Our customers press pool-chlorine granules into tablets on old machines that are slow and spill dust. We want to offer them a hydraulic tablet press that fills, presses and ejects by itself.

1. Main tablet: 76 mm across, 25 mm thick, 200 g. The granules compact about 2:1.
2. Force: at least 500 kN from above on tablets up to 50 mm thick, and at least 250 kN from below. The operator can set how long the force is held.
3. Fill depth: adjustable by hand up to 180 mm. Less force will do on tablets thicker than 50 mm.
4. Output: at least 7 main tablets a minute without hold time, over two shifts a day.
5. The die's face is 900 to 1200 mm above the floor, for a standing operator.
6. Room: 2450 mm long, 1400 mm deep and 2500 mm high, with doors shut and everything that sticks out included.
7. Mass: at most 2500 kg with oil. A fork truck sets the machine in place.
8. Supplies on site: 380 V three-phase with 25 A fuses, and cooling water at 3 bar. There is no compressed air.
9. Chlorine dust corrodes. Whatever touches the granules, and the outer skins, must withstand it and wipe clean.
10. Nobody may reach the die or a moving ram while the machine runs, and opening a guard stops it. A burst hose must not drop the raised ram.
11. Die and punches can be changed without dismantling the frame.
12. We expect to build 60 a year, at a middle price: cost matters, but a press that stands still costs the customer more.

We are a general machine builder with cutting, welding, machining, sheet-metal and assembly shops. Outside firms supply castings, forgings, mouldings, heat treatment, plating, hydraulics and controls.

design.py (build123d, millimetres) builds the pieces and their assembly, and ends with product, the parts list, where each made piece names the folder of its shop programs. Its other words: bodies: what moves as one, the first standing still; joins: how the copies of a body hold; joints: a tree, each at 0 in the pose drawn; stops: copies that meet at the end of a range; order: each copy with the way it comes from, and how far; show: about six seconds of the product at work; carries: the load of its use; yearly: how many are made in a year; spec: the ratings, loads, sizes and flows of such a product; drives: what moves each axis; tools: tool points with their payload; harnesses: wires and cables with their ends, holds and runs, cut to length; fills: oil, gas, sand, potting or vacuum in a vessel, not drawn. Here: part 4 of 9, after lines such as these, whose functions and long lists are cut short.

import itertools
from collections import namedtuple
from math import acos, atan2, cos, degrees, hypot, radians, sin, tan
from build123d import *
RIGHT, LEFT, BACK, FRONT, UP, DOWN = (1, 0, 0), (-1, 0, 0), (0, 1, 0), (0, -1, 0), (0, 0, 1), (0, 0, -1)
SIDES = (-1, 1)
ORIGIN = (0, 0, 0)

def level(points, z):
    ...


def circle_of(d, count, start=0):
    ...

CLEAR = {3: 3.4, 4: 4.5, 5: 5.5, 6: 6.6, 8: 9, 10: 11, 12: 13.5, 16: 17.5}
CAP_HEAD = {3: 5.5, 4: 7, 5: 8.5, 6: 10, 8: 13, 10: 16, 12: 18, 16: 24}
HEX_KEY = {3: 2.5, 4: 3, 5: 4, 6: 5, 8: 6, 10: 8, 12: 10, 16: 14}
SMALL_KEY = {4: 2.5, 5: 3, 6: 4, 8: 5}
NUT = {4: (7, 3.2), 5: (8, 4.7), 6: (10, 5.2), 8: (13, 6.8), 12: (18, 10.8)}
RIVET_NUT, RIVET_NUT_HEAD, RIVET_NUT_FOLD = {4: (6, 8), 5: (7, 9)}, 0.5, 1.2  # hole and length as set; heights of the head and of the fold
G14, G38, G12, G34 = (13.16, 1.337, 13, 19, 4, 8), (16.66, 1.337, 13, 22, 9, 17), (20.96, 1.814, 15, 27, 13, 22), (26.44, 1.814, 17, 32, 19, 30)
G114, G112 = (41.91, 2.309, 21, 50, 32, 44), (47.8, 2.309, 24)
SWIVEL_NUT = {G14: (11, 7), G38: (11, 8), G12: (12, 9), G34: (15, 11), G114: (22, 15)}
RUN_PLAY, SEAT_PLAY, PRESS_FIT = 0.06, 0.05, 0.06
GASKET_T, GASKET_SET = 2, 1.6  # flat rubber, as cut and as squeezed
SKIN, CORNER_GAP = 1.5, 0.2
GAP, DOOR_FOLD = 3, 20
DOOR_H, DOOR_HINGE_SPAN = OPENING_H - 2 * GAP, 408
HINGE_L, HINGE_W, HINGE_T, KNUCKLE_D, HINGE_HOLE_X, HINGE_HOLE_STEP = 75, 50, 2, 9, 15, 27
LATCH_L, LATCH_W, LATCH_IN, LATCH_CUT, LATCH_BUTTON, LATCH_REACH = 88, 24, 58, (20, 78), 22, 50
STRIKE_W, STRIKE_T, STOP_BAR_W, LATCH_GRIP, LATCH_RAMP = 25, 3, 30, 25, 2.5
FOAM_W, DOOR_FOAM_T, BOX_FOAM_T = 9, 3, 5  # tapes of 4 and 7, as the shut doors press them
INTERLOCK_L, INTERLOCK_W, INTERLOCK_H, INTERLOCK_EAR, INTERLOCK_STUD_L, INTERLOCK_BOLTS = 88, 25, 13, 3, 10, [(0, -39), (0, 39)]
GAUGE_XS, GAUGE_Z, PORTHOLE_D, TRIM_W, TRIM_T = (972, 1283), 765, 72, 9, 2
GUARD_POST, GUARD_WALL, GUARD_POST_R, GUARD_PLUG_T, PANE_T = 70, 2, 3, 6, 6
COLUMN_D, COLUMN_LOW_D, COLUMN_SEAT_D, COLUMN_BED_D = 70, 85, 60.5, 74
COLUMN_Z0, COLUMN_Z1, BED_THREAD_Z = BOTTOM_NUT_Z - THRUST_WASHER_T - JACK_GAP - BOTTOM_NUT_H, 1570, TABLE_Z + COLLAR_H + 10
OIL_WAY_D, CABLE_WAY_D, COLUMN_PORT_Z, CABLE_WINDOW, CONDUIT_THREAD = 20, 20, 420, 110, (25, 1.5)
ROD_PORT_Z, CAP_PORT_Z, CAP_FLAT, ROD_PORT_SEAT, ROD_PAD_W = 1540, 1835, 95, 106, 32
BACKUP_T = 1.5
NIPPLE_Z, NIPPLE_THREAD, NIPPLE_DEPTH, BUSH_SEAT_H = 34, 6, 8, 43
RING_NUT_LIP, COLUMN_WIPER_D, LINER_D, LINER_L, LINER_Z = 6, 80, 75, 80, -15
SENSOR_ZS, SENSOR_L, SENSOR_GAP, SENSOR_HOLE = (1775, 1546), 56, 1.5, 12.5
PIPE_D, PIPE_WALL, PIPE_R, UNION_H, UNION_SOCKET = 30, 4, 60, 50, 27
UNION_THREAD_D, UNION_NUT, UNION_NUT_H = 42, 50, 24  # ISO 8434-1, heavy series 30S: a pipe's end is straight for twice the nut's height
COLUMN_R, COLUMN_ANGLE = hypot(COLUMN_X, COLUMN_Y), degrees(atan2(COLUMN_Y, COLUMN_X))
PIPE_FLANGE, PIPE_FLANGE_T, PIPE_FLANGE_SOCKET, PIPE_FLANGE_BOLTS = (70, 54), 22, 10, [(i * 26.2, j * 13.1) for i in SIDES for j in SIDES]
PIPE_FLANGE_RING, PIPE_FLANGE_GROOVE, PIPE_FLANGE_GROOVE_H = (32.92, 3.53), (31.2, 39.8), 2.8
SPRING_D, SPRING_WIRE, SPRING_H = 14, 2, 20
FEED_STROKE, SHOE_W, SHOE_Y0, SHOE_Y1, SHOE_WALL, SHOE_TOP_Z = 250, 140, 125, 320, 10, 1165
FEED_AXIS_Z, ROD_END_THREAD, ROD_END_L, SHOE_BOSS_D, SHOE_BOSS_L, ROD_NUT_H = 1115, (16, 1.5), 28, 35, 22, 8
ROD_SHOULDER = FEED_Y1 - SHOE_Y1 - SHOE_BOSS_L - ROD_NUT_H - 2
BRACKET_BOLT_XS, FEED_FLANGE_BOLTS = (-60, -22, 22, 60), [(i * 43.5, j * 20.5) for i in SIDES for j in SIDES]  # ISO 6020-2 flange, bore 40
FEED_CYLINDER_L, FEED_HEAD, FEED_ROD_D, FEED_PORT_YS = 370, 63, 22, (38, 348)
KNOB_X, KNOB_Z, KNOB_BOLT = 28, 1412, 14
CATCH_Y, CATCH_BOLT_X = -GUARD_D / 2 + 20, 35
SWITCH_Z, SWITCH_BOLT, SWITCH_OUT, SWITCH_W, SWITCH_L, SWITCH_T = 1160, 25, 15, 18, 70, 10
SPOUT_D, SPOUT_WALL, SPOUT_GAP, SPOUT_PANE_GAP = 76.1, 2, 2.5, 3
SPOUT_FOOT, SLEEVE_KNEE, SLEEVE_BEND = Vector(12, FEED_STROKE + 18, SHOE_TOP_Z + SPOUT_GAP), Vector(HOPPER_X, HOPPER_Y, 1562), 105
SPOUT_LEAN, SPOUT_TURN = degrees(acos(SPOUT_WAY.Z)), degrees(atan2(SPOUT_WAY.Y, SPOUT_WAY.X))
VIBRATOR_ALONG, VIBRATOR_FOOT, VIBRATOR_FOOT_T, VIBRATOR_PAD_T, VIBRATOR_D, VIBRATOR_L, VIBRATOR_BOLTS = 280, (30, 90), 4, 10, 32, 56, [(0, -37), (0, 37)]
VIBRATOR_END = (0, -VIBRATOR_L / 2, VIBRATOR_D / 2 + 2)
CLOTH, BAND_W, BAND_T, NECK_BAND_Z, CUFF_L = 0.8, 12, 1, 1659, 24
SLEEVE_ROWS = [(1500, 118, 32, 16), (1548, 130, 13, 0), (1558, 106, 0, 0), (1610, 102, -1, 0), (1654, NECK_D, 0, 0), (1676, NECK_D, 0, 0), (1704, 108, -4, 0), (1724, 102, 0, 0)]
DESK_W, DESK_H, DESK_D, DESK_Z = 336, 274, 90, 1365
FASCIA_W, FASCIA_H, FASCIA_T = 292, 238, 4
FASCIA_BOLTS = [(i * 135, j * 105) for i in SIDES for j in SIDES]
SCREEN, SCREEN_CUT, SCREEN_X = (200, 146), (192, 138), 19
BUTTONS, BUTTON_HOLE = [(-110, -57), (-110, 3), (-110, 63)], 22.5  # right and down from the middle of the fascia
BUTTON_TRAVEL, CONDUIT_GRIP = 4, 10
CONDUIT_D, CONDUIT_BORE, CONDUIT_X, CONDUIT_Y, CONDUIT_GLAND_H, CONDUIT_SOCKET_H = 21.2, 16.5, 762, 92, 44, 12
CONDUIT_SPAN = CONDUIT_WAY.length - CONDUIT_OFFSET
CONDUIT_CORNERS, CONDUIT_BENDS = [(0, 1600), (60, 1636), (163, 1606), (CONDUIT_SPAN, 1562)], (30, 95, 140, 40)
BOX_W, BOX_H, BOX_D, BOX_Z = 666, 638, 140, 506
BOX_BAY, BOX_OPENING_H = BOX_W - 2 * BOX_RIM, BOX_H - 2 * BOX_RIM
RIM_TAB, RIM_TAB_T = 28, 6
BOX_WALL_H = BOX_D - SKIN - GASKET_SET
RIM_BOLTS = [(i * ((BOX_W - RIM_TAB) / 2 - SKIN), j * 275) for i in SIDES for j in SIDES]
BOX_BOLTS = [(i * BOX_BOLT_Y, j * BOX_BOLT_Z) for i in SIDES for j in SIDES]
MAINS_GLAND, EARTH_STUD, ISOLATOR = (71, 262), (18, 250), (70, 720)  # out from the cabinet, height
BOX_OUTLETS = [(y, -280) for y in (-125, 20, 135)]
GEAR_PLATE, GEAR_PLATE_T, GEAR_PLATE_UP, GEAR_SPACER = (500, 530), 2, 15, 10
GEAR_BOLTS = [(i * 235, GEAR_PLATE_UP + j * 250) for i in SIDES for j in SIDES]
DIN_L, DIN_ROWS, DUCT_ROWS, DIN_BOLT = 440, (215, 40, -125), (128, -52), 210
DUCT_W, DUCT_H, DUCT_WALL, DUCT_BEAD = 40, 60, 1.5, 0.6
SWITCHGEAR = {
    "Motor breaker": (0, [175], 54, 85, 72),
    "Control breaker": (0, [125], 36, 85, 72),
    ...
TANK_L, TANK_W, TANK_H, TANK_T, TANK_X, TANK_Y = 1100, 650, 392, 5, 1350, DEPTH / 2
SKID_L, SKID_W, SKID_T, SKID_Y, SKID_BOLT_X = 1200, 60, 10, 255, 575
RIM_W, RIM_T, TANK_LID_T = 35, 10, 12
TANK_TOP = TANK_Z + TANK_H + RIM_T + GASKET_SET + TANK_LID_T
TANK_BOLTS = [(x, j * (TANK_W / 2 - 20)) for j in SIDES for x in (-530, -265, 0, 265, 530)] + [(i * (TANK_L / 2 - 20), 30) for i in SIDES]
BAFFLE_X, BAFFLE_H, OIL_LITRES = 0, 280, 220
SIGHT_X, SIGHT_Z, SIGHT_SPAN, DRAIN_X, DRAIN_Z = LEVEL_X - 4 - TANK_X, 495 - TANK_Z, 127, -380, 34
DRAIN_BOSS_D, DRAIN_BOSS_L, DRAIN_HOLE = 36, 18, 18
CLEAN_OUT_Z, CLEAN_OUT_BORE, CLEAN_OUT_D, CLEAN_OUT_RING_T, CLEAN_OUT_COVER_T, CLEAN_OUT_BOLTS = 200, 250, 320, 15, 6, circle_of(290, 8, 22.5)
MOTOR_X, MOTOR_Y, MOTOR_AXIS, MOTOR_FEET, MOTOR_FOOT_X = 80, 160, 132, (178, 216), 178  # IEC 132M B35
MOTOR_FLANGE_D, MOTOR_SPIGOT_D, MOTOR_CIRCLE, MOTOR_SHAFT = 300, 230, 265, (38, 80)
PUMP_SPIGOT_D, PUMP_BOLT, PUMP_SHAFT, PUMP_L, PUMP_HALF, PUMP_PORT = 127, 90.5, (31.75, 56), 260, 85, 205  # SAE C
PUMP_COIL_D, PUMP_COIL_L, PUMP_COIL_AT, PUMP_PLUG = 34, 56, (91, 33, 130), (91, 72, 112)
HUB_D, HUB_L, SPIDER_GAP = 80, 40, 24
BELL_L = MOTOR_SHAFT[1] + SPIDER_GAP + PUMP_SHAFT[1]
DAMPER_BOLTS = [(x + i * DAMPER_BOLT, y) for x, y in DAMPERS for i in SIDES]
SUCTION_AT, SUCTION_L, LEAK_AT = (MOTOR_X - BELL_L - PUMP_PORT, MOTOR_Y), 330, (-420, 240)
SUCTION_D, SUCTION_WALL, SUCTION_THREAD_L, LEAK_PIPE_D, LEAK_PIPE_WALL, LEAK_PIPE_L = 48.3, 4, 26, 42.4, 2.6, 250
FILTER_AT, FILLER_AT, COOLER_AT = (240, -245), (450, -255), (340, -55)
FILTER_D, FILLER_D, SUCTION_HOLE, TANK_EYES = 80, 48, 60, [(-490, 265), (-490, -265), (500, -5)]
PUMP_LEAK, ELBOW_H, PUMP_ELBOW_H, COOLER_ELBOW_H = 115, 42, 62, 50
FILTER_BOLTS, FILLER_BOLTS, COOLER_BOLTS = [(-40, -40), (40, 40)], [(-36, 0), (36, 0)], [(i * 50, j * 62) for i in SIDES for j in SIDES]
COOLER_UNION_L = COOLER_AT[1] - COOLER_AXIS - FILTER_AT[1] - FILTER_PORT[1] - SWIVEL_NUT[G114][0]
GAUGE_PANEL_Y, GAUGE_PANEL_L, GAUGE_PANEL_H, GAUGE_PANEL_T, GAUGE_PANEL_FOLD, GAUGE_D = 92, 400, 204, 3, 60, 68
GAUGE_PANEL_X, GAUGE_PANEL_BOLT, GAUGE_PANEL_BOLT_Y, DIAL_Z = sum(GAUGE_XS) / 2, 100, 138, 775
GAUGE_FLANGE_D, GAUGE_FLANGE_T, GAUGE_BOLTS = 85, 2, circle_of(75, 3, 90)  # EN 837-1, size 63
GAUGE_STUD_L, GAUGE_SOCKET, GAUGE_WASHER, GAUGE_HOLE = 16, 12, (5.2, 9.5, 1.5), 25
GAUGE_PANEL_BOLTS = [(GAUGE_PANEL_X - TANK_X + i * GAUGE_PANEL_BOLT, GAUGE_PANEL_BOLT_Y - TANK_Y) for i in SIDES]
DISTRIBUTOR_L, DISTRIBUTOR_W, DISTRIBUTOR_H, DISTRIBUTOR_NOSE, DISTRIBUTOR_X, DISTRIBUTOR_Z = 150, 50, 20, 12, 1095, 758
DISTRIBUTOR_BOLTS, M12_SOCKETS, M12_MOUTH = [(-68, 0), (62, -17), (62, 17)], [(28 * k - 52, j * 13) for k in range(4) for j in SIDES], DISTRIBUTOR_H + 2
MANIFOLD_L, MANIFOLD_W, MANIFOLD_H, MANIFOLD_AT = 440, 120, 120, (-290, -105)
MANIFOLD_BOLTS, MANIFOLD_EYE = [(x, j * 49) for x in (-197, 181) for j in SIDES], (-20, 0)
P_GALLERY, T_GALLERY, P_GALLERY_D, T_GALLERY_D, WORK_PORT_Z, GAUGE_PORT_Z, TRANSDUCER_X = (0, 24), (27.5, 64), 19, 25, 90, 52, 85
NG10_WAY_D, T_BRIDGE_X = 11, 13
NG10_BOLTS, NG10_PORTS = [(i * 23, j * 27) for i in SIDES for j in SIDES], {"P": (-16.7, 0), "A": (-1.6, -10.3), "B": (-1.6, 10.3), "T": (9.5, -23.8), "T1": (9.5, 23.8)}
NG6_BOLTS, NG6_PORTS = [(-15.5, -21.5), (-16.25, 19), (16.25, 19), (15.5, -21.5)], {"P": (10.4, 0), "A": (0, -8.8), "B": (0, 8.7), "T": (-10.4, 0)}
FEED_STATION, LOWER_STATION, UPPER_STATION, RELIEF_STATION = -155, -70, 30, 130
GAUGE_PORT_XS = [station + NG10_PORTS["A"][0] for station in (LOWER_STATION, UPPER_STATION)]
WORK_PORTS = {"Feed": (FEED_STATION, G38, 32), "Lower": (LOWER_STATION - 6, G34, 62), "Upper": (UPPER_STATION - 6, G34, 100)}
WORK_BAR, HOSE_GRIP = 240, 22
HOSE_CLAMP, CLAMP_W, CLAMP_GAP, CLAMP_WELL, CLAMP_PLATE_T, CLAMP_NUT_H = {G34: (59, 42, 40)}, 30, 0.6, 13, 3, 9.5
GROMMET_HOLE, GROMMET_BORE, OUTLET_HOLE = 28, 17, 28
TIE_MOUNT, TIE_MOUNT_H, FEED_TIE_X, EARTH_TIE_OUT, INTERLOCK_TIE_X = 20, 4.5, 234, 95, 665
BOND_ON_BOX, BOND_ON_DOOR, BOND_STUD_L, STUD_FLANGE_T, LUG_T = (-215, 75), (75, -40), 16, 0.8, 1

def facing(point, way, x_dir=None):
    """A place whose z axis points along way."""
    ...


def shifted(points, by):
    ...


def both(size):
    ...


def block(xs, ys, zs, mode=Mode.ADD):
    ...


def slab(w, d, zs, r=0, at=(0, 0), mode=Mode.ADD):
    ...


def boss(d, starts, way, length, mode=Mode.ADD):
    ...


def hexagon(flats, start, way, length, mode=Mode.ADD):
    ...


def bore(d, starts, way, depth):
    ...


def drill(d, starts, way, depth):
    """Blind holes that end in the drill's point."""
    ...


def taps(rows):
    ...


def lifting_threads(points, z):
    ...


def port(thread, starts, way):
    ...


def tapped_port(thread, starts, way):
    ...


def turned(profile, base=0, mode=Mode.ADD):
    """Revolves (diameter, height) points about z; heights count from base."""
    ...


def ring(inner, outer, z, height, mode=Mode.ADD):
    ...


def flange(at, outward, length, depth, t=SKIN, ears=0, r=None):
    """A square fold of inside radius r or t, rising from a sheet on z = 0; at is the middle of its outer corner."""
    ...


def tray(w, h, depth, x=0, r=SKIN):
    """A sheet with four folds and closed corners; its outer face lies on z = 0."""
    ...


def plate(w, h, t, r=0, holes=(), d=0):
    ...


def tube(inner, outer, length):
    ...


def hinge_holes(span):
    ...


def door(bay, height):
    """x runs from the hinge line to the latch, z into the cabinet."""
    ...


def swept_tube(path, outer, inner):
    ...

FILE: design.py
def make_fascia():
    with BuildPart() as part:
        slab(FASCIA_W, FASCIA_H, (0, FASCIA_T), 4)
        slab(*SCREEN_CUT, (0, FASCIA_T), 1, (SCREEN_X, 0), Mode.SUBTRACT)
        bore(BUTTON_HOLE, level(BUTTONS, 0), UP, FASCIA_T)
        bore(CLEAR[5], level(FASCIA_BOLTS, 0), UP, FASCIA_T)
    return part.part


# ---- Electrical box


def make_electrical_box():
    """Lies on its back: x runs toward the rear of the machine, y up."""
    with BuildPart() as part:
        tray(BOX_W, BOX_H, BOX_WALL_H)
        bore(CLEAR[8], level(BOX_BOLTS, 0), UP, SKIN)
        bore(OUTLET_HOLE, level(BOX_OUTLETS, 0), UP, SKIN)
        for d, (out, z), side in ((32.5, MAINS_GLAND, -1), (CLEAR[6], EARTH_STUD, -1), (BUTTON_HOLE, ISOLATOR, 1)):
            bore(d, [(side * BOX_W / 2, z - BOX_Z, out)], (-side, 0, 0), SKIN)
    return part.part


def make_box_rim():
    with BuildPart() as part:
        slab(BOX_W, BOX_H, (0, SKIN))
        slab(BOX_BAY, BOX_OPENING_H, (0, SKIN), 2, mode=Mode.SUBTRACT)
        bore(CLEAR[4], [((BOX_BAY - GAP) / 2 + HINGE_HOLE_X, y, 0) for y in hinge_holes(DOOR_HINGE_SPAN)], UP, SKIN)
        bore(CLEAR[6], level(RIM_BOLTS, 0), UP, SKIN)
    return part.part


def make_rim_gasket():
    with BuildPart() as part:
        slab(BOX_W, BOX_H, (0, GASKET_T))
        slab(BOX_W - 2 * FOAM_W, BOX_H - 2 * FOAM_W, (0, GASKET_T), 3, mode=Mode.SUBTRACT)
        for at in RIM_BOLTS:
            slab(RIM_TAB, RIM_TAB, (0, GASKET_T), 3, at)
        bore(CLEAR[6], level(RIM_BOLTS, 0), UP, GASKET_T)
    return part.part


def make_rim_tab():
    return plate(RIM_TAB, RIM_TAB, RIM_TAB_T, 0, [(0, 0)], 6)


def make_box_door():
    with BuildPart() as part:
        door(BOX_BAY, BOX_OPENING_H - 2 * GAP)
    return part.part


def make_box_seal_frame():
    """A gutter behind the rim: the door's edge seals on its floor, and the latch grips behind it."""
    with BuildPart() as part:
        tray(BOX_BAY + 2 * SKIN, BOX_OPENING_H + 2 * SKIN, LATCH_GRIP - SKIN)
        slab(BOX_BAY - 2 * STRIKE_W, BOX_OPENING_H - 2 * STRIKE_W, (0, SKIN), 5, mode=Mode.SUBTRACT)
    return part.part


def make_gear_spacer():
    return tube(6, 20, GEAR_SPACER)


def make_gear_plate():
    with BuildPart() as part:
        slab(*GEAR_PLATE, (0, GEAR_PLATE_T), 5, (0, GEAR_PLATE_UP))
        bore(CLEAR[6], level(GEAR_BOLTS, 0), UP, GEAR_PLATE_T)
        bore(4, [(i * DIN_BOLT, y, 0) for i in SIDES for y in DIN_ROWS + DUCT_ROWS], UP, GEAR_PLATE_T)
    return part.part


# ---- Tank and manifold


def make_tank_shell():
    with BuildPart() as part:
        slab(TANK_L, TANK_W - 4 * TANK_T, (0, TANK_T))
        for side in SIDES:
            flange((0, side * TANK_W / 2), (0, side, 0), TANK_L, TANK_H, TANK_T)
        bore(10, [(SIGHT_X, -TANK_W / 2, SIGHT_Z + k * SIGHT_SPAN / 2) for k in SIDES], BACK, TANK_T)
        bore(CLEAN_OUT_BORE, [(BAFFLE_X, -TANK_W / 2, CLEAN_OUT_Z)], BACK, TANK_T)
        bore(DRAIN_HOLE, [(DRAIN_X, -TANK_W / 2, DRAIN_Z)], BACK, TANK_T)
    return part.part


def make_drain_boss():
    return tube(G12[0], DRAIN_BOSS_D, DRAIN_BOSS_L)


def clean_out_disc(t, opening, hole):
    with BuildPart() as part:
        ring(opening, CLEAN_OUT_D, 0, t)
        bore(hole, level(CLEAN_OUT_BOLTS, 0), UP, t)
    return part.part


def make_clean_out_ring():
    """Stands over the baffle, so that an arm reaches both chambers."""
    return clean_out_disc(CLEAN_OUT_RING_T, CLEAN_OUT_BORE + 10, 8)


def make_clean_out_gasket():
    return clean_out_disc(GASKET_T, CLEAN_OUT_BORE + 10, CLEAR[8])


def make_clean_out_cover():
    return clean_out_disc(CLEAN_OUT_COVER_T, 0, CLEAR[8])


def make_tank_end():
    with BuildPart() as part:
        block(both(TANK_W - 2 * TANK_T), (TANK_T, TANK_H), both(TANK_T))
        fillet(part.edges().filter_by(Axis.Z).group_by(Axis.Y)[0], TANK_T)
    return part.part


def make_tank_baffle():
    with BuildPart() as part:
        block(both(TANK_W - 2 * TANK_T), (TANK_T, BAFFLE_H), both(TANK_T))
        chamfer(part.edges().filter_by(Axis.Z).group_by(Axis.Y)[0], 60)
    return part.part


def tank_ring(t, hole):
    with BuildPart() as part:
        slab(TANK_L, TANK_W, (0, t))
        slab(TANK_L - 2 * RIM_W, TANK_W - 2 * RIM_W, (0, t), 10, mode=Mode.SUBTRACT)
        bore(hole, level(TANK_BOLTS, 0), UP, t)
    return part.part


def make_tank_rim():
    return tank_ring(RIM_T, 8)


def make_tank_gasket():
    return tank_ring(GASKET_T, CLEAR[8])


def make_tank_skid():
    return plate(SKID_L, SKID_W, SKID_T, 0, [(i * SKID_BOLT_X, 0) for i in SIDES], CLEAR[10] + 1)


def make_tank_lid():
    def holes(d, points):
        bore(d, level(points, 0), UP, TANK_LID_T)

    with BuildPart() as part:
        slab(TANK_L, TANK_W, (0, TANK_LID_T), 5)
        holes(CLEAR[8], TANK_BOLTS)
        holes(10, DAMPER_BOLTS + shifted(MANIFOLD_BOLTS, MANIFOLD_AT))
        holes(8, shifted(FILTER_BOLTS, FILTER_AT) + shifted(COOLER_BOLTS, COOLER_AT) + GAUGE_PANEL_BOLTS)
        holes(12, TANK_EYES)
        holes(5, shifted(FILLER_BOLTS, FILLER_AT))
        holes(SUCTION_HOLE, [SUCTION_AT])
        holes(G12[0], [LEAK_AT])
        holes(FILTER_D + 2, [FILTER_AT])
        holes(FILLER_D + 2, [FILLER_AT])
    return part.part


def make_suction_pipe():
    """Pipe DN 40 with a G1 1/2 thread at each end."""
    end = [(SUCTION_D - 2 * SUCTION_WALL, 0), (G112[0] - 3, 0), (G112[0], 1.5), (G112[0], SUCTION_THREAD_L + 4), (SUCTION_D, SUCTION_THREAD_L + 5)]
    with BuildPart() as part:
        turned([*end, *[(d, SUCTION_L - z) for d, z in end[::-1]]])
    return part.part


def make_leak_pipe():
    """Leads the pump's leak oil under the surface, so that its case stays full."""
    return tube(LEAK_PIPE_D - 2 * LEAK_PIPE_WALL, LEAK_PIPE_D, LEAK_PIPE_L)

def make_gauge_panel():
    """Lies on its face: x runs left, y up."""
    t = GAUGE_PANEL_T
    with BuildPart() as part:
        block(both(GAUGE_PANEL_L), (2 * t, GAUGE_PANEL_H), (0, t))
        flange((0, 0), FRONT, GAUGE_PANEL_L, GAUGE_PANEL_FOLD, t)
        for dial in [(GAUGE_PANEL_X - x, DIAL_Z - TANK_TOP) for x in GAUGE_XS]:
            bore(GAUGE_HOLE, level([dial], 0), UP, t)
            bore(3, level(shifted(GAUGE_BOLTS, dial), 0), UP, t)
        bore(4, [(GAUGE_PANEL_X - DISTRIBUTOR_X - x, DISTRIBUTOR_Z - TANK_TOP - y, 0) for x, y in DISTRIBUTOR_BOLTS], UP, t)
        for d, points in ((CLEAR[8], GAUGE_PANEL_BOLTS), (18, TANK_BOLTS[1:2])):
            bore(d, [(GAUGE_PANEL_X - TANK_X - x, 0, TANK_Y + y - GAUGE_PANEL_Y) for x, y in points], BACK, t)
    return part.part


def valve_drops(stations, ports, d, floors):
    """The drillings from the valves' faces, each down to its floor."""
    return [(d, [(x + ports[name][0], ports[name][1], MANIFOLD_H) for x in stations], DOWN, MANIFOLD_H - z) for name, z in floors.items()]


def side_port(thread, xs, z, side, d, to):
    """A port in the front (-1) or back (1), and its drilling, which ends at y = to."""
    return thread, (d, [(x, side * MANIFOLD_W / 2, z) for x in xs], (0, -side, 0), MANIFOLD_W / 2 - side * to)


NG10_STATIONS = (LOWER_STATION, UPPER_STATION, RELIEF_STATION)
GALLERIES = [(thread, (d, [(MANIFOLD_L / 2, *at)], LEFT, MANIFOLD_L / 2 - FEED_STATION + 17)) for thread, d, at in ((G34, P_GALLERY_D, P_GALLERY), (G114, T_GALLERY_D, T_GALLERY))]
VALVE_DROPS = [
    *valve_drops(NG10_STATIONS, NG10_PORTS, NG10_WAY_D, {"P": P_GALLERY[1], "A": GAUGE_PORT_Z - 4, "B": WORK_PORT_Z - 8, "T": T_GALLERY[1] - 7, "T1": T_GALLERY[1]}),
    *valve_drops([FEED_STATION], NG6_PORTS, 7, {"P": P_GALLERY[1], "A": WORK_PORT_Z - 6, "B": WORK_PORT_Z - 6, "T": T_GALLERY[1] - 5}),
]
SIDE_PORTS = [
    *[side_port(thread, [x], WORK_PORT_Z, side, min(thread[4], 13), side * 9) for x, thread, _ in WORK_PORTS.values() for side in SIDES],
    side_port(G14, [FEED_STATION + NG6_PORTS["T"][0]], T_GALLERY[1], 1, 9, 0),
    side_port(G14, [x + T_BRIDGE_X for x in NG10_STATIONS], T_GALLERY[1], 1, NG10_WAY_D, NG10_PORTS["T"][1] - 7),
    side_port(G14, GAUGE_PORT_XS, GAUGE_PORT_Z, -1, 9, NG10_PORTS["A"][1]),
    side_port(G14, [TRANSDUCER_X], P_GALLERY[1], -1, 9, 0),
]
MANIFOLD_THREADS = [
    (6, level([at for x in NG10_STATIONS for at in shifted(NG10_BOLTS, (x, 0))], MANIFOLD_H), DOWN, 13),
    (5, level(shifted(NG6_BOLTS, (FEED_STATION, 0)), MANIFOLD_H), DOWN, 11),
    lifting_threads([MANIFOLD_EYE], MANIFOLD_H),
]


def make_manifold():
    """Pressure and tank galleries run in from the right end; plugged cross drillings join both tank ports of each valve; A leaves each station at the front, B at the back."""
    with BuildPart() as part:
        slab(MANIFOLD_L, MANIFOLD_W, (0, MANIFOLD_H))
        bore(CLEAR[10], level(MANIFOLD_BOLTS, 0), UP, MANIFOLD_H)
        taps(MANIFOLD_THREADS)
        for drop in VALVE_DROPS:
            drill(*drop)
        for thread, (d, mouths, way, depth) in GALLERIES + SIDE_PORTS:
            drill(d, mouths, way, depth)
            tapped_port(thread, mouths, way)
    return part.part


# ---- Standard parts


def shank(d, length):
    return [(0, -length), (d - 1, -length), (d, 0.5 - length), (d, 0)]


def cap_screw(d, length):
    head = CAP_HEAD[d]
    with BuildPart() as part:
        turned([*shank(d, length), (head, 0), (head, 0.9 * d), (head - 0.2 * d, d), (0, d)])
        hexagon(HEX_KEY[d], (0, 0, d), DOWN, 0.55 * d, Mode.SUBTRACT)
    return part.part


def button_screw(d, length):
    head, high = {4: 7.6, 5: 9.5, 6: 10.5, 8: 14}[d], 0.55 * d
    with BuildPart() as part:
        turned([*shank(d, length), (head, 0), (head, 0.15 * high), (0.85 * head, 0.55 * high), (0.5 * head, high), (0, high)])
        hexagon(SMALL_KEY[d], (0, 0, high), DOWN, 0.6 * high, Mode.SUBTRACT)
    return part.part


def sunk_screw(d, length):
    with BuildPart() as part:
        turned([*shank(d, length)[:-1], (d, -0.62 * d), (2.24 * d, 0), (0, 0)])
        hexagon({**SMALL_KEY, 10: 6}[d], ORIGIN, DOWN, 0.44 * d, Mode.SUBTRACT)
    return part.part


def hex_bolt(d, length):
    flats, high = {6: (10, 4), 8: (13, 5.3), 10: (16, 6.4), 12: (18, 7.5)}[d]
    with BuildPart() as part:
        turned([*shank(d, length), (0, 0)])
        hexagon(flats, ORIGIN, UP, high)
    return part.part


def set_screw(d, length):
    with BuildPart() as part:
        turned([*shank(d, length), (0, 0)])
        hexagon(d / 2, ORIGIN, DOWN, d / 2, Mode.SUBTRACT)
    return part.part


def tapping_screw():
    with BuildPart() as part:
        turned([(0, -9.5), (0.7, -9.5), (3.5, -6.7), (3.5, 0), (6.6, 0), (6.6, 1.7), (4.5, 2.9), (0, 2.9)])
        slab(3.4, 0.8, (1.4, 2.9), mode=Mode.SUBTRACT)
        slab(0.8, 3.4, (1.4, 2.9), mode=Mode.SUBTRACT)
    return part.part


def hex_nut(d, flats=None, high=None):
    flats, high = (flats, high) if flats else NUT[d]
    with BuildPart() as part:
        hexagon(flats, ORIGIN, UP, high)
        bore(d, [ORIGIN], UP, high)
    return part.part


def rivet_nut(d):
    """As set in the wall of a guard post; its head lies flush with z = 0."""
    (hole, length), fold = RIVET_NUT[d], GUARD_WALL + RIVET_NUT_FOLD
    with BuildPart() as part:
        turned([(d + 0.8, 0), (hole + 2 * RIVET_NUT_HEAD, 0), (hole, -RIVET_NUT_HEAD), (hole, -GUARD_WALL), (hole + 2.5, -GUARD_WALL), (hole + 2.5, -fold), (hole, -fold), (hole, -length), (d, -length),
                (d, -fold), (d + 0.8, -fold)])
    return part.part


def lock_nut(d):
    flats, high = NUT[d]
    with BuildPart() as part:
        add(hex_nut(d))
        turned([(d, high), (0.94 * flats, high), (0.8 * flats, high + 0.3 * d), (d, high + 0.3 * d)])
    return part.part


def bush_liner():
    with BuildPart() as part:
        ring(COLUMN_D, LINER_D + PRESS_FIT, 0, LINER_L)
        bore(6, [(-LINER_D, 0, NIPPLE_Z - LINER_Z)], RIGHT, 2 * LINER_D)
    return part.part


def bar_spring():
    """Six turns, with both ends ground flat."""
    with BuildPart() as part:
        with BuildLine():
            coil = Helix((SPRING_H + 0.6) / 6, SPRING_H + 0.6, (SPRING_D - SPRING_WIRE) / 2, (0, 0, -0.3))
        with BuildSketch(Plane(coil @ 0, z_dir=coil % 0)):
            Circle(SPRING_WIRE / 2)
        sweep(is_frenet=True)
        block(both(2 * SPRING_D), both(2 * SPRING_D), (0, SPRING_H), Mode.INTERSECT)
    return part.part


def eye_bolt():
    with BuildPart() as part:
        turned([*shank(12, 20), (28, 0), (28, 5), (14, 10), (14, 16), (0, 16)])
        with Locations((0, 0, 37)):
            Torus(21.5, 5, rotation=(90, 0, 0))
    return part.part


def grease_nipple():
    with BuildPart() as part:
        turned([*shank(6, 5.5), (4.5, 0), (4.5, 7), (6.5, 8.5), (6.5, 10), (4, 11.5), (0, 11.5)])
        hexagon(8, ORIGIN, UP, 4)
    return part.part


def o_ring(d, cord):
    with BuildPart() as part:
        Torus((d + cord) / 2, cord / 2)
    return part.part


def backup_ring(o_ring, bore_d):
    with BuildPart() as part:
        ring(o_ring[0], bore_d - 0.02, 0, BACKUP_T)
        block((0, bore_d), both(1), (0, BACKUP_T), Mode.SUBTRACT)
    return part.part


def dowel(d, length):
    with BuildPart() as part:
        boss(d, [ORIGIN], UP, length)
        chamfer(part.edges().filter_by(GeomType.CIRCLE), d / 10)
    return part.part


def sliding_ring(d, groove, outward, squeeze=0):
    """A seal, wiper or guide strip for that groove; its lip stands by squeeze into the face that it runs on."""
    _, width, depth = groove
    back, face = d + 2 * outward * depth, d - outward * 2 * squeeze
    with BuildPart() as part:
        if squeeze:
            turned([(back, 0), (back, width - 0.5), (d + outward, width - 0.5), (face, 0.55 * width), (face, 0.35 * width), (d + outward, 0)])
        else:
            ring(d - (outward < 0) * RUN_PLAY, back, 0, width - 0.2)
            block((0, d), both(3), (0, width), Mode.SUBTRACT)
    return part.part


def tie_mount():
    """The cable runs along x."""
    with BuildPart() as part:
        slab(TIE_MOUNT, TIE_MOUNT, (0, 1.5), 2)
        slab(8, 6, (1.5, TIE_MOUNT_H))
        slab(4, 6, (1.5, 3), mode=Mode.SUBTRACT)
    return part.part


def weld_stud(d, length):
    with BuildPart() as part:
        turned([(0, 0), (d + 1.5, 0), (d + 1.5, STUD_FLANGE_T), (d, STUD_FLANGE_T), (d, length), (0, length)])
    return part.part


def grommet(hole, inner, sheet):
    with BuildPart() as part:
        turned([(inner, -3), (hole + 7, -3), (hole + 7, 0), (hole, 0), (hole, sheet), (hole + 3, sheet), (hole, sheet + 3), (inner, sheet + 3)])
    return part.part


# ---- Bought door furniture


def knuckles(which):
    step = HINGE_L / 5
    for k in which:
        y = (k - 2.5) * step + 0.1
        boss(KNUCKLE_D, [(0, y, -KNUCKLE_D / 2)], BACK, step - 0.2)
        yield (y, y + step - 0.2)


def hinge_leaf(side):
    """The leaf on the frame (-1) carries the pin, the one on the door (1) turns on it."""
    axis = (0, -HINGE_L / 2 + 0.1, -KNUCKLE_D / 2)
    with BuildPart() as part:
        block((side * (KNUCKLE_D / 2 + 0.3), side * HINGE_W / 2), both(HINGE_L), (-HINGE_T, 0))
        for ys in list(knuckles((0, 2, 4) if side < 0 else (1, 3))):
            block((0, side * KNUCKLE_D), ys, (-HINGE_T, 0))
        bore(CLEAR[4], [(side * HINGE_HOLE_X, k * HINGE_HOLE_STEP, 0) for k in (-1, 0, 1)], DOWN, HINGE_T)
        if side < 0:
            boss(4.9, [axis], BACK, HINGE_L - 0.2)
        else:
            bore(5, [axis], BACK, HINGE_L)
    return part.part


def snap_body(cut, sheet, depth):
    """The housing behind a panel's cut-out, with two barbs that catch behind the sheet."""
    slab(cut[0] - 0.4, cut[1] - 0.4, (0, depth), 1.5)
    slab(cut[0] + 1.2, 12, (sheet, sheet + 3))


def latch_body():
    with BuildPart() as part:
        slab(LATCH_W, LATCH_L, (-4, 0), 2)
        slab(LATCH_W - 6, LATCH_L - 8, (-4, -3), 1, mode=Mode.SUBTRACT)
        slab(LATCH_W - 8, 48, (-4, -3), 1, (0, 15))
        snap_body(LATCH_CUT, SKIN, DOOR_FOLD - 2)
        bore(10.1, [(0, -LATCH_BUTTON, -4)], UP, DOOR_FOLD + 2)
    return part.part


def latch_spindle():
    with BuildPart() as part:
        turned([(0, -6), (13, -6), (14, -5), (14, -3.05), (10, -3.05), (10, DOOR_FOLD - 1.95), (14, DOOR_FOLD - 1.95), (14, LATCH_GRIP), (0, LATCH_GRIP)])
        slab(8, 8, (LATCH_GRIP, LATCH_GRIP + 2.8))
        slab(1.6, 8, (-6, -4), mode=Mode.SUBTRACT)
        bore(5, [(0, 0, LATCH_GRIP + 2.8)], DOWN, 10)
    return part.part


def latch_tongue():
    """Ramps on its edges and tip draw the door onto its seal."""
    with BuildPart() as part:
        slab(LATCH_REACH + 9, 18, (0, 3), 6, ((LATCH_REACH - 9) / 2, 0))
        slab(8.1, 8.1, (0, 3), mode=Mode.SUBTRACT)
        with BuildSketch(Plane.YZ.offset(12)):
            Polygon((3, 0), (9, 0), (9, LATCH_RAMP), align=None)
            mirror(about=Plane.YZ)
        extrude(amount=LATCH_REACH, dir=RIGHT, mode=Mode.SUBTRACT)
        with BuildSketch(Plane.XZ):
            Polygon((LATCH_REACH - 6, 0), (LATCH_REACH, 0), (LATCH_REACH, LATCH_RAMP), align=None)
        extrude(amount=9, both=True, mode=Mode.SUBTRACT)
    return part.part


def door_seal(bay, height, t):
    """Foam tape, laid round under the edge of a door's folds."""
    middle = ((bay - GAP) / 2, 0)
    with BuildPart() as part:
        slab(bay - GAP, height - GAP, (-t, 0), at=middle)
        slab(bay - GAP - 2 * FOAM_W, height - GAP - 2 * FOAM_W, (-t, 0), at=middle, mode=Mode.SUBTRACT)
    return part.part


def door_knob():
    with BuildPart() as part:
        block(both(48), (-10, 30), (0, 9))
        fillet(part.edges().filter_by(Axis.Z), 3)
        with Locations((0, 6, 0)):
            boss(12, [(0, 0, 9)], UP, 8)
            boss(20, [(0, 0, 17)], UP, 12)
        bore(4, [(i * KNOB_BOLT, 0, 0) for i in SIDES], UP, 7.5)
    return part.part


def door_catch():
    with BuildPart() as part:
        slab(100, 22, (0, 20), 2)
        bore(CLEAR[4], [(i * CATCH_BOLT_X, 0, 0) for i in SIDES], UP, 20)
    return part.part


def door_switch():
    return plate(SWITCH_W, SWITCH_L, SWITCH_T, 2, [(0, k * SWITCH_BOLT) for k in SIDES], CLEAR[4])


def door_magnet():
    """It stands on the pane and laps over the switch, face to face: the door's stop, catch and pull."""
    with BuildPart() as part:
        add(door_switch())
        slab(2 * SWITCH_OUT + SWITCH_W, SWITCH_L, (SWITCH_T, SWITCH_T + 6), 2, (-SWITCH_OUT, 0))
        bore(10, [(x, k * SWITCH_BOLT, SWITCH_T) for x in (0, -2 * SWITCH_OUT) for k in SIDES], UP, 6)
    return part.part


def interlock_half():
    """Switch and magnet have the same housing."""
    with BuildPart() as part:
        slab(INTERLOCK_W, INTERLOCK_L, (0, INTERLOCK_EAR), 3)
        slab(INTERLOCK_W, INTERLOCK_L - 26, (0, INTERLOCK_H), 2)
        bore(CLEAR[4], level(INTERLOCK_BOLTS, 0), UP, INTERLOCK_EAR)
        bore(6, level(INTERLOCK_BOLTS, 0), UP, 1)
    return part.part


# ---- Bought feeder parts


def feed_cylinder():
    half, end = FEED_HEAD / 2, -FEED_CYLINDER_L
    with BuildPart() as part:
        slab(110, FEED_HEAD, (-10, 0))
        slab(FEED_HEAD, FEED_HEAD, (-55, -10), 4)
        boss(50, [(0, 0, end)], UP, FEED_CYLINDER_L)
        slab(FEED_HEAD, FEED_HEAD, (end, end + 42), 4)
        boss(8, [(i * 22, j * 22, end - 8) for i in SIDES for j in SIDES], UP, FEED_CYLINDER_L - 10)
        bore(CLEAR[10], level(FEED_FLANGE_BOLTS, 0), DOWN, 10)
        bore(FEED_ROD_D + RUN_PLAY, [ORIGIN], DOWN, 50)
        bore(40, [(0, 0, -50)], DOWN, FEED_STROKE + 30)
        bore(28, [(0, 0, -30)], DOWN, FEED_CYLINDER_L - 44)
        port(G38, [(half, 0, -y) for y in FEED_PORT_YS], LEFT)
        bore(G38[4], [(half, 0, -y) for y in FEED_PORT_YS], LEFT, half)
    return part.part


def feed_rod():
    with BuildPart() as part:
        boss(40 - RUN_PLAY, [(0, 0, -50 - FEED_STROKE)], DOWN, 30)
        boss(FEED_ROD_D, [(0, 0, ROD_SHOULDER)], DOWN, ROD_SHOULDER + 50 + FEED_STROKE)
        boss(ROD_END_THREAD[0], [(0, 0, ROD_SHOULDER)], UP, ROD_END_L)
    return part.part


def vibrator():
    """Keeps the powder in the spout moving while the shoe refills."""
    with BuildPart() as part:
        add(plate(*VIBRATOR_FOOT, VIBRATOR_FOOT_T, 3, VIBRATOR_BOLTS, CLEAR[5]))
        boss(VIBRATOR_D, [VIBRATOR_END], BACK, VIBRATOR_L)
    return part.part


def cloth_sleeve():
    """Its free length is tied off to shut the hopper."""

    def sections(extra):
        cuff = [Rot(0, SPOUT_LEAN, 0) * Pos(0, 0, -SLEEVE_BEND - down) * Circle(SPOUT_D / 2 + extra) for down in (CUFF_L, 0)]
        return cuff + [Pos(-shift, 0, z - SLEEVE_KNEE.Z) * Rot(0, lean, 0) * Circle(d / 2 + extra) for z, d, shift, lean in SLEEVE_ROWS]

    outside, inside = sections(CLOTH), sections(-0.1)
    with BuildPart() as part:
        loft(outside, ruled=True)
        loft(inside, ruled=True, mode=Mode.SUBTRACT)
    return part.part


def band_clamp(d):
    inner = d + 2 * CLOTH - 0.2
    with BuildPart() as part:
        ring(inner, inner + 2 * BAND_T, 0, BAND_W)
        boss(9, [(-11, -inner / 2 - 4.9, BAND_W / 2)], RIGHT, 26)
    return part.part


# ---- Bought electrical parts


def touch_panel():
    with BuildPart() as part:
        slab(*SCREEN, (-6, 0), 4)
        chamfer(part.edges().group_by(Axis.Z)[0], 1.5)
        slab(160, 94, (-6, -5.4), at=(0, -2), mode=Mode.SUBTRACT)
        snap_body(SCREEN_CUT, FASCIA_T, 30)
    return part.part


def button_bezel(d=29.5, high=8):
    with BuildPart() as part:
        turned([(0, 20), (22, 20), (22, 0), (d, 0), (d, 2 - high), (d - 3, -high), (21, -high), (21, -1), (12, -1), (12, 15), (0, 15)])
    return part.part


def button_stem(head):
    turned([(0, 15 - BUTTON_TRAVEL), (11.9, 15 - BUTTON_TRAVEL), (11.9, -2 - BUTTON_TRAVEL), (20.9, -2 - BUTTON_TRAVEL), *head])


def push_button():
    with BuildPart() as part:
        button_stem([(20.9, -12), (18, -13), (0, -13)])
    return part.part


def stop_mushroom():
    with BuildPart() as part:
        button_stem([(20.9, -16), (40, -19), (40, -27), (34, -31), (0, -33)])
    return part.part


def turn_knob(grip=26):
    with BuildPart() as part:
        turned([(0, 14.95), (11.9, 14.95), (11.9, -1.05), (20.9, -1.05), (20.9, -11), (0, -11)])
        with Locations(Rot(0, 0, 45)):
            block(both(7), both(grip), (-24, -10))
    return part.part


def contact_block(w=30, h=42, depth=48):
    with BuildPart() as part:
        slab(w, h, (0, depth), 3)
        bore(22, [ORIGIN], UP, 20)
    return part.part


def cable_gland(thread, flats, cap, high, through):
    with BuildPart() as part:
        turned([(through, -11), (thread, -11), (thread, 7), (cap, 9), (cap, high - 5), (cap - 8, high), (through, high)])
        hexagon(flats, ORIGIN, UP, 7)
        bore(through, [ORIGIN], UP, high)
    return part.part


def conduit_gland(high):
    with BuildPart() as part:
        boss(CONDUIT_THREAD[0], [ORIGIN], DOWN, 11)
        hexagon(32, ORIGIN, UP, 6)
        boss(30, [ORIGIN], UP, high)
        bore(CONDUIT_D, [(0, 0, high)], DOWN, CONDUIT_GRIP)
        bore(18, [(0, 0, -11)], UP, high + 11)
    return part.part


def conduit():
    start, end = COLUMN_Z1 + CONDUIT_SOCKET_H - CONDUIT_GRIP, DESK_Z + DESK_H / 2 + CONDUIT_GLAND_H - CONDUIT_GRIP
    with BuildPart() as part:
        with BuildLine(Plane((0, 0, -COLUMN_Z1), RIGHT, FRONT)) as path:
            FilletPolyline((0, start), *CONDUIT_CORNERS, (CONDUIT_SPAN, end), radius=CONDUIT_BENDS)
        swept_tube(path.wire(), CONDUIT_D, CONDUIT_BORE)
    return part.part


def inductive_switch():
    with BuildPart() as part:
        turned([(0, 0), (12, 0), (12, SENSOR_L - 8), (9, SENSOR_L - 8), (7, SENSOR_L), (0, SENSOR_L)])
    return part.part


def din_rail(length, bolt):
    with BuildPart() as part:
        slab(length, 27, (0, 7.5))
        slab(length, 35, (6.5, 7.5))
        slab(length, 25, (1, 7.5), mode=Mode.SUBTRACT)
        bore(CLEAR[4], [(i * bolt, 0, 0) for i in SIDES], UP, 1)
    return part.part


def wiring_duct(windows):
    """Its fingers are broken out where bundles enter."""
    with BuildPart() as part:
        slab(DIN_L, DUCT_W, (0, DUCT_H))
        slab(DIN_L, DUCT_W + 2 * DUCT_BEAD, (DUCT_H - 2, DUCT_H))
        slab(DIN_L, DUCT_W - 2 * DUCT_WALL, (DUCT_WALL, DUCT_H), mode=Mode.SUBTRACT)
        with BuildSketch(Plane.XY.offset(12)), GridLocations(25, 0, 17, 1):
            Rectangle(8, 2 * DUCT_W)
        extrude(amount=DUCT_H, mode=Mode.SUBTRACT)
        for side, *xs in windows:
            block(xs, (0, side * DUCT_W), (12, DUCT_H), Mode.SUBTRACT)
        bore(CLEAR[4], [(i * DIN_BOLT, 0, 0) for i in SIDES], UP, DUCT_WALL)
    return part.part


def duct_cover():
    """Its lips snap under the beads of the fingers."""
    room = DUCT_W + 2 * DUCT_BEAD + 0.1
    with BuildPart() as part:
        slab(DIN_L, room + 2 * DUCT_WALL, (-4, DUCT_WALL))
        slab(DIN_L, room, (-2.05, 0), mode=Mode.SUBTRACT)
        slab(DIN_L, room - 2 * DUCT_BEAD, (-4, 0), mode=Mode.SUBTRACT)
        chamfer(part.edges().filter_by(Axis.X).group_by(Axis.Z)[0].sort_by(Axis.Y)[1:3], 1)
    return part.part


def rail_housing(w, h, depth):
    """A housing with a terminal step above and below, and a foot that clips over the rail's lips."""
    with BuildPart() as part:
        slab(w, h, (4.5, 0.7 * depth))
        slab(w, 0.55 * h, (4.5, depth + 4.5))
        slab(w, 33.8, (4.5, 6.5), mode=Mode.SUBTRACT)
        slab(w, 35.1, (6.45, 7.5), mode=Mode.SUBTRACT)
    return part.part


def switchgear(name):
    return rail_housing(*SWITCHGEAR[name][2:])


def distributor():
    """Its cable leaves along x."""
    with BuildPart() as part:
        slab(DISTRIBUTOR_L, DISTRIBUTOR_W, (0, DISTRIBUTOR_H), 5)
        chamfer(part.edges().group_by(Axis.Z)[-1], 1)
        boss(16, [(DISTRIBUTOR_L / 2, 0, DISTRIBUTOR_H / 2)], RIGHT, DISTRIBUTOR_NOSE)
        boss(15, level(M12_SOCKETS, 0), UP, M12_MOUTH)
        bore(12, level(M12_SOCKETS, M12_MOUTH), DOWN, 10)
        boss(8, level(M12_SOCKETS, M12_MOUTH), DOWN, 10)
        bore(CLEAR[4], level(DISTRIBUTOR_BOLTS, 0), UP, DISTRIBUTOR_H)
    return part.part


# ---- Bought hydraulic parts


def stud_end(thread):
    boss(thread[0], [ORIGIN], DOWN, thread[2] - 3)
    hexagon(thread[3], ORIGIN, UP, 10)


def hose_end(thread):
    """A straight adaptor: a stud for the port, and a threaded cone for the hose's swivel nut."""
    nose = sum(SWIVEL_NUT[thread])
    with BuildPart() as part:
        stud_end(thread)
        boss(thread[0], [ORIGIN], UP, nose)
        bore(nipple_bore(thread), [(0, 0, -thread[2])], UP, thread[2] + nose)
    return part.part


def hose_tail(thread):
    """A swivel nut with the ferrule that is swaged on the hose at the bench."""
    start, grip = SWIVEL_NUT[thread]
    length = hose_end_length(thread) - start
    with BuildPart() as part:
        hexagon(thread[3], ORIGIN, UP, grip + 2)
        boss(thread[0] - 2, [ORIGIN], UP, grip + 3)
        boss(thread[5] + 4, [(0, 0, length)], DOWN, length - grip - 3)
        bore(thread[0], [ORIGIN], UP, grip)
        bore(nipple_bore(thread), [ORIGIN], UP, length)
        hose_socket(thread, facing((0, 0, length), UP))
    return part.part


def cooler_union():
    """A stud with a swivel nut, which takes the filter's adaptor."""
    grip = SWIVEL_NUT[G114][1]
    with BuildPart() as part:
        stud_end(G114)
        boss(G114[0] - 2, [ORIGIN], UP, COOLER_UNION_L)
        hexagon(G114[3], (0, 0, COOLER_UNION_L), DOWN, grip + 5)
        bore(G114[0], [(0, 0, COOLER_UNION_L)], DOWN, grip)
        bore(nipple_bore(G114), [(0, 0, -G114[2])], UP, G114[2] + COOLER_UNION_L)
    return part.part


def hose_end_length(thread):
    return 26 + thread[5]


def nipple_bore(thread):
    return round(0.8 * thread[4])


def hose_socket(thread, mouth):
    """The room between nipple and ferrule; the small sizes are drawn with their hose's end in it."""
    if thread in (G12, G34, G114):
        with BuildSketch(Plane(mouth)) as room:
            Circle(thread[5] / 2)
            Circle(thread[4] / 2, mode=Mode.SUBTRACT)
        extrude(room.sketch, -HOSE_GRIP, mode=Mode.SUBTRACT)


def hose_elbow(thread, stand_off):
    """An adjustable elbow adaptor whose threaded cone points along x."""
    size, (start, grip) = thread[4] + 8, SWIVEL_NUT[thread]
    with BuildPart() as part:
        stud_end(thread)
        boss(size - 1, [ORIGIN], UP, stand_off)
        slab(size, size, (stand_off - size / 2, stand_off + size / 2), 3)
        boss(size - 2, [(0, 0, stand_off)], RIGHT, start)
        boss(thread[0], [(start, 0, stand_off)], RIGHT, grip)
        drill(nipple_bore(thread), [(0, 0, -thread[2])], UP, thread[2] + stand_off)
        drill(nipple_bore(thread), [(start + grip, 0, stand_off)], LEFT, start + grip + 1)
    return part.part


def hose_line(name):
    thread, radius, corners, _ = HOSE_LINES[name]
    with BuildPart() as part:
        with BuildLine() as path:
            FilletPolyline(*[corner - corners[0] for corner in corners], radius=radius)
        swept_tube(path.wire(), thread[5], thread[4])
    return part.part


def clamp_screws(thread):
    return [(x, 0) for x in both(HOSE_CLAMP[thread][2])]


def clamp_shell(thread):
    """One half of a clamp; the hose runs along y."""
    length, height, _ = HOSE_CLAMP[thread]
    screws = level(clamp_screws(thread), height / 2)
    with BuildPart() as part:
        slab(length, CLAMP_W, (CLAMP_GAP / 2, height / 2), 3)
        bore(thread[5] - CLAMP_GAP / 2, [(0, -CLAMP_W / 2, 0)], BACK, CLAMP_W)
        bore(CLEAR[6], screws, DOWN, height)
        bore(CAP_HEAD[6] + 1, screws, DOWN, CLAMP_WELL)
    return part.part


def clamp_plate(thread):
    screws = level(clamp_screws(thread), 0)
    with BuildPart() as part:
        slab(HOSE_CLAMP[thread][0], CLAMP_W, (0, CLAMP_PLATE_T))
        boss(CAP_HEAD[6] + 0.8, screws, UP, CLAMP_NUT_H)
        bore(6, screws, UP, CLAMP_NUT_H)
    return part.part


def pipe_union():
    with BuildPart() as part:
        boss(G34[0], [ORIGIN], DOWN, G34[2] - 3)
        hexagon(46, ORIGIN, UP, 22)
        boss(UNION_THREAD_D, [ORIGIN], UP, UNION_H)
        hexagon(UNION_NUT, (0, 0, UNION_H), DOWN, UNION_NUT_H)
        bore(PIPE_D, [(0, 0, UNION_H)], DOWN, UNION_SOCKET)
        bore(G34[4], [(0, 0, -G34[2])], UP, 100)
    return part.part


def counterbalance_valve():
    """Its hollow bolt holds it on the rod port, so that no pipe or hose carries the raised ram. z runs out from the barrel, y up along the pipe."""
    out, stud_l = COLUMN_R - 2 * PIPE_R - ROD_PORT_SEAT, G12[2] - 1
    with BuildPart() as part:
        boss(G12[0], [ORIGIN], DOWN, stud_l)
        boss(28, [ORIGIN], UP, 3)
        block(both(46), (-20, 24), (3, out + 23))
        hexagon(G12[3], (0, 0, out + 23), UP, 10)
        hexagon(22, (23, 0, 24), RIGHT, 20)
        boss(10, [(23, 0, 24)], RIGHT, 38)
        boss(UNION_THREAD_D, [(0, 24, out)], BACK, UNION_H - 24)
        hexagon(UNION_NUT, (0, UNION_H, out), FRONT, UNION_NUT_H)
        bore(PIPE_D, [(0, UNION_H, out)], FRONT, UNION_SOCKET)
        bore(G34[4], [(0, -8, out)], BACK, UNION_H)
        bore(G12[4] + 1, [(0, 0, -stud_l)], UP, out + stud_l)
    return part.part


def pipe_flange():
    with BuildPart() as part:
        slab(*PIPE_FLANGE, (0, PIPE_FLANGE_T), 9)
        bore(CLEAR[10], level(PIPE_FLANGE_BOLTS, 0), UP, PIPE_FLANGE_T)
        bore(PIPE_D + 0.1, [(0, 0, PIPE_FLANGE_T)], DOWN, PIPE_FLANGE_SOCKET)
        bore(G34[4], [ORIGIN], UP, PIPE_FLANGE_T)
        ring(*PIPE_FLANGE_GROOVE, 0, PIPE_FLANGE_GROOVE_H, Mode.SUBTRACT)
    return part.part


def port_plug(thread):
    with BuildPart() as part:
        stud_end(thread)
    return part.part


def transducer():
    with BuildPart() as part:
        stud_end(G14)
        turned([(0, 10), (19, 10), (19, 52), (12, 52), (12, 64), (0, 64)])
    return part.part


def motor():
    """z runs along the shaft from the flange's seat, y up."""
    feet = [(i * MOTOR_FEET[1] / 2, -MOTOR_AXIS, -MOTOR_FOOT_X + k * MOTOR_FEET[0] / 2) for i in SIDES for k in SIDES]
    with BuildPart() as part:
        turned([(0, -435), (220, -435), (258, -415), (258, -325), (216, -325), (216, -65), (190, -65), (190, -14), (MOTOR_FLANGE_D, -14), (MOTOR_FLANGE_D, 0),
                (MOTOR_SPIGOT_D - SEAT_PLAY, 0), (MOTOR_SPIGOT_D - SEAT_PLAY, 4), (0, 4)])
        with BuildSketch(Plane.XY.offset(-320)), PolarLocations(116, 15, -15, 225):
            Rectangle(22, 4)
        extrude(amount=250)
        for side in SIDES:
            block((side * 55, side * 133), (-MOTOR_AXIS, 16 - MOTOR_AXIS), (-290, -66))
            block((side * 55, side * 75), (-MOTOR_AXIS, -70), (-290, -66))
        block(both(110), (100, 185), (-200, -85))
        hexagon(30, (0, 158, -200), DOWN, 25)
        bore(12, feet, BACK, 16)
        bore(14.5, level(circle_of(MOTOR_CIRCLE, 4, 45), 0), DOWN, 14)
        bore(40 + RUN_PLAY, [(0, 0, 4)], DOWN, 304.1)
    return part.part


def keyed_shaft(size, journal, inside):
    d, length = size
    with BuildPart() as part:
        turned([(0, -inside), (journal, -inside), (journal, 0), (d, 0), (d, length - 1), (d - 2, length), (0, length)])
        block(both(key_width(d)), (0, d / 2 + 3), (8, length - 4))
    return part.part


def key_width(d):
    return 10 if d > 35 else 7.94


def coupling_claws(z, high, start, span, step):
    with BuildSketch(Plane.XY.offset(z)) as claws:
        for angle in range(start, start + 360, step):
            Polygon((0, 0), *[(HUB_D * cos(radians(a)), HUB_D * sin(radians(a))) for a in (angle - span / 2, angle + span / 2)], align=None)
        Circle(HUB_D / 2, mode=Mode.INTERSECT)
        Circle(24, mode=Mode.SUBTRACT)
    extrude(claws.sketch, high)


def coupling_hub(d, start):
    with BuildPart() as part:
        ring(d, HUB_D, 0, HUB_L)
        block(both(key_width(d)), (0, d / 2 + 3.3), (0, HUB_L), Mode.SUBTRACT)
        coupling_claws(HUB_L, SPIDER_GAP - 3, start, 30, 120)
        bore(8, [(0, HUB_D / 2, HUB_L / 2)], FRONT, (HUB_D - d) / 2)
    return part.part


def coupling_spider():
    with BuildPart() as part:
        coupling_claws(0, SPIDER_GAP - 0.4, 0, 30, 60)
        ring(38, 48.02, 3, SPIDER_GAP - 6)
    return part.part

def bell_housing():
    with BuildPart() as part:
        turned([(MOTOR_SPIGOT_D, 0), (MOTOR_FLANGE_D, 0), (MOTOR_FLANGE_D, 20), (234, 20), (214, BELL_L), (PUMP_SPIGOT_D, BELL_L), (PUMP_SPIGOT_D, BELL_L - 24), (200, BELL_L - 24), (218, 5), (MOTOR_SPIGOT_D, 5)])
        bore(12, level(circle_of(MOTOR_CIRCLE, 4, 45), 0), UP, 20)
        bore(16, [(i * PUMP_BOLT, 0, BELL_L) for i in SIDES], DOWN, 24)
    return part.part


def pump():
    """z runs from its mounting face into the body, y up: suction below, pressure and leak oil above. The solenoid on its regulator sets the flow, and so the speed of each stroke."""
    with BuildPart() as part:
        boss(PUMP_SPIGOT_D - SEAT_PLAY, [ORIGIN], DOWN, 12.7)
        with BuildSketch():
            Ellipse(PUMP_BOLT + 18, 76)
        extrude(amount=18)
        boss(136, [ORIGIN], UP, 90)
        slab(146, 2 * PUMP_HALF, (85, PUMP_L), 30)
        block((73, 108), (-20, 50), (130, PUMP_L - 10))
        boss(22, [(91, y, PUMP_L - 10) for y in (-2, 32)], UP, 36)
        boss(PUMP_COIL_D, [PUMP_COIL_AT], DOWN, PUMP_COIL_L)
        boss(24, [PUMP_PLUG], FRONT, PUMP_PLUG[1] - PUMP_COIL_AT[1])
        bore(CLEAR[16], [(i * PUMP_BOLT, 0, 0) for i in SIDES], UP, 18)
        bore(35 + RUN_PLAY, [(0, 0, -12.7)], UP, 162.8)
        bore(G112[0], [(0, -PUMP_HALF, PUMP_PORT)], BACK, G112[2])
        port(G34, [(0, PUMP_HALF, PUMP_PORT)], FRONT)
        port(G12, [(0, PUMP_HALF, PUMP_LEAK)], FRONT)
        for d, side, z in ((38, -1, PUMP_PORT), (G34[4], 1, PUMP_PORT), (G12[4], 1, PUMP_LEAK)):
            bore(d, [(0, side * PUMP_HALF, z)], (0, -side, 0), 55)
    return part.part
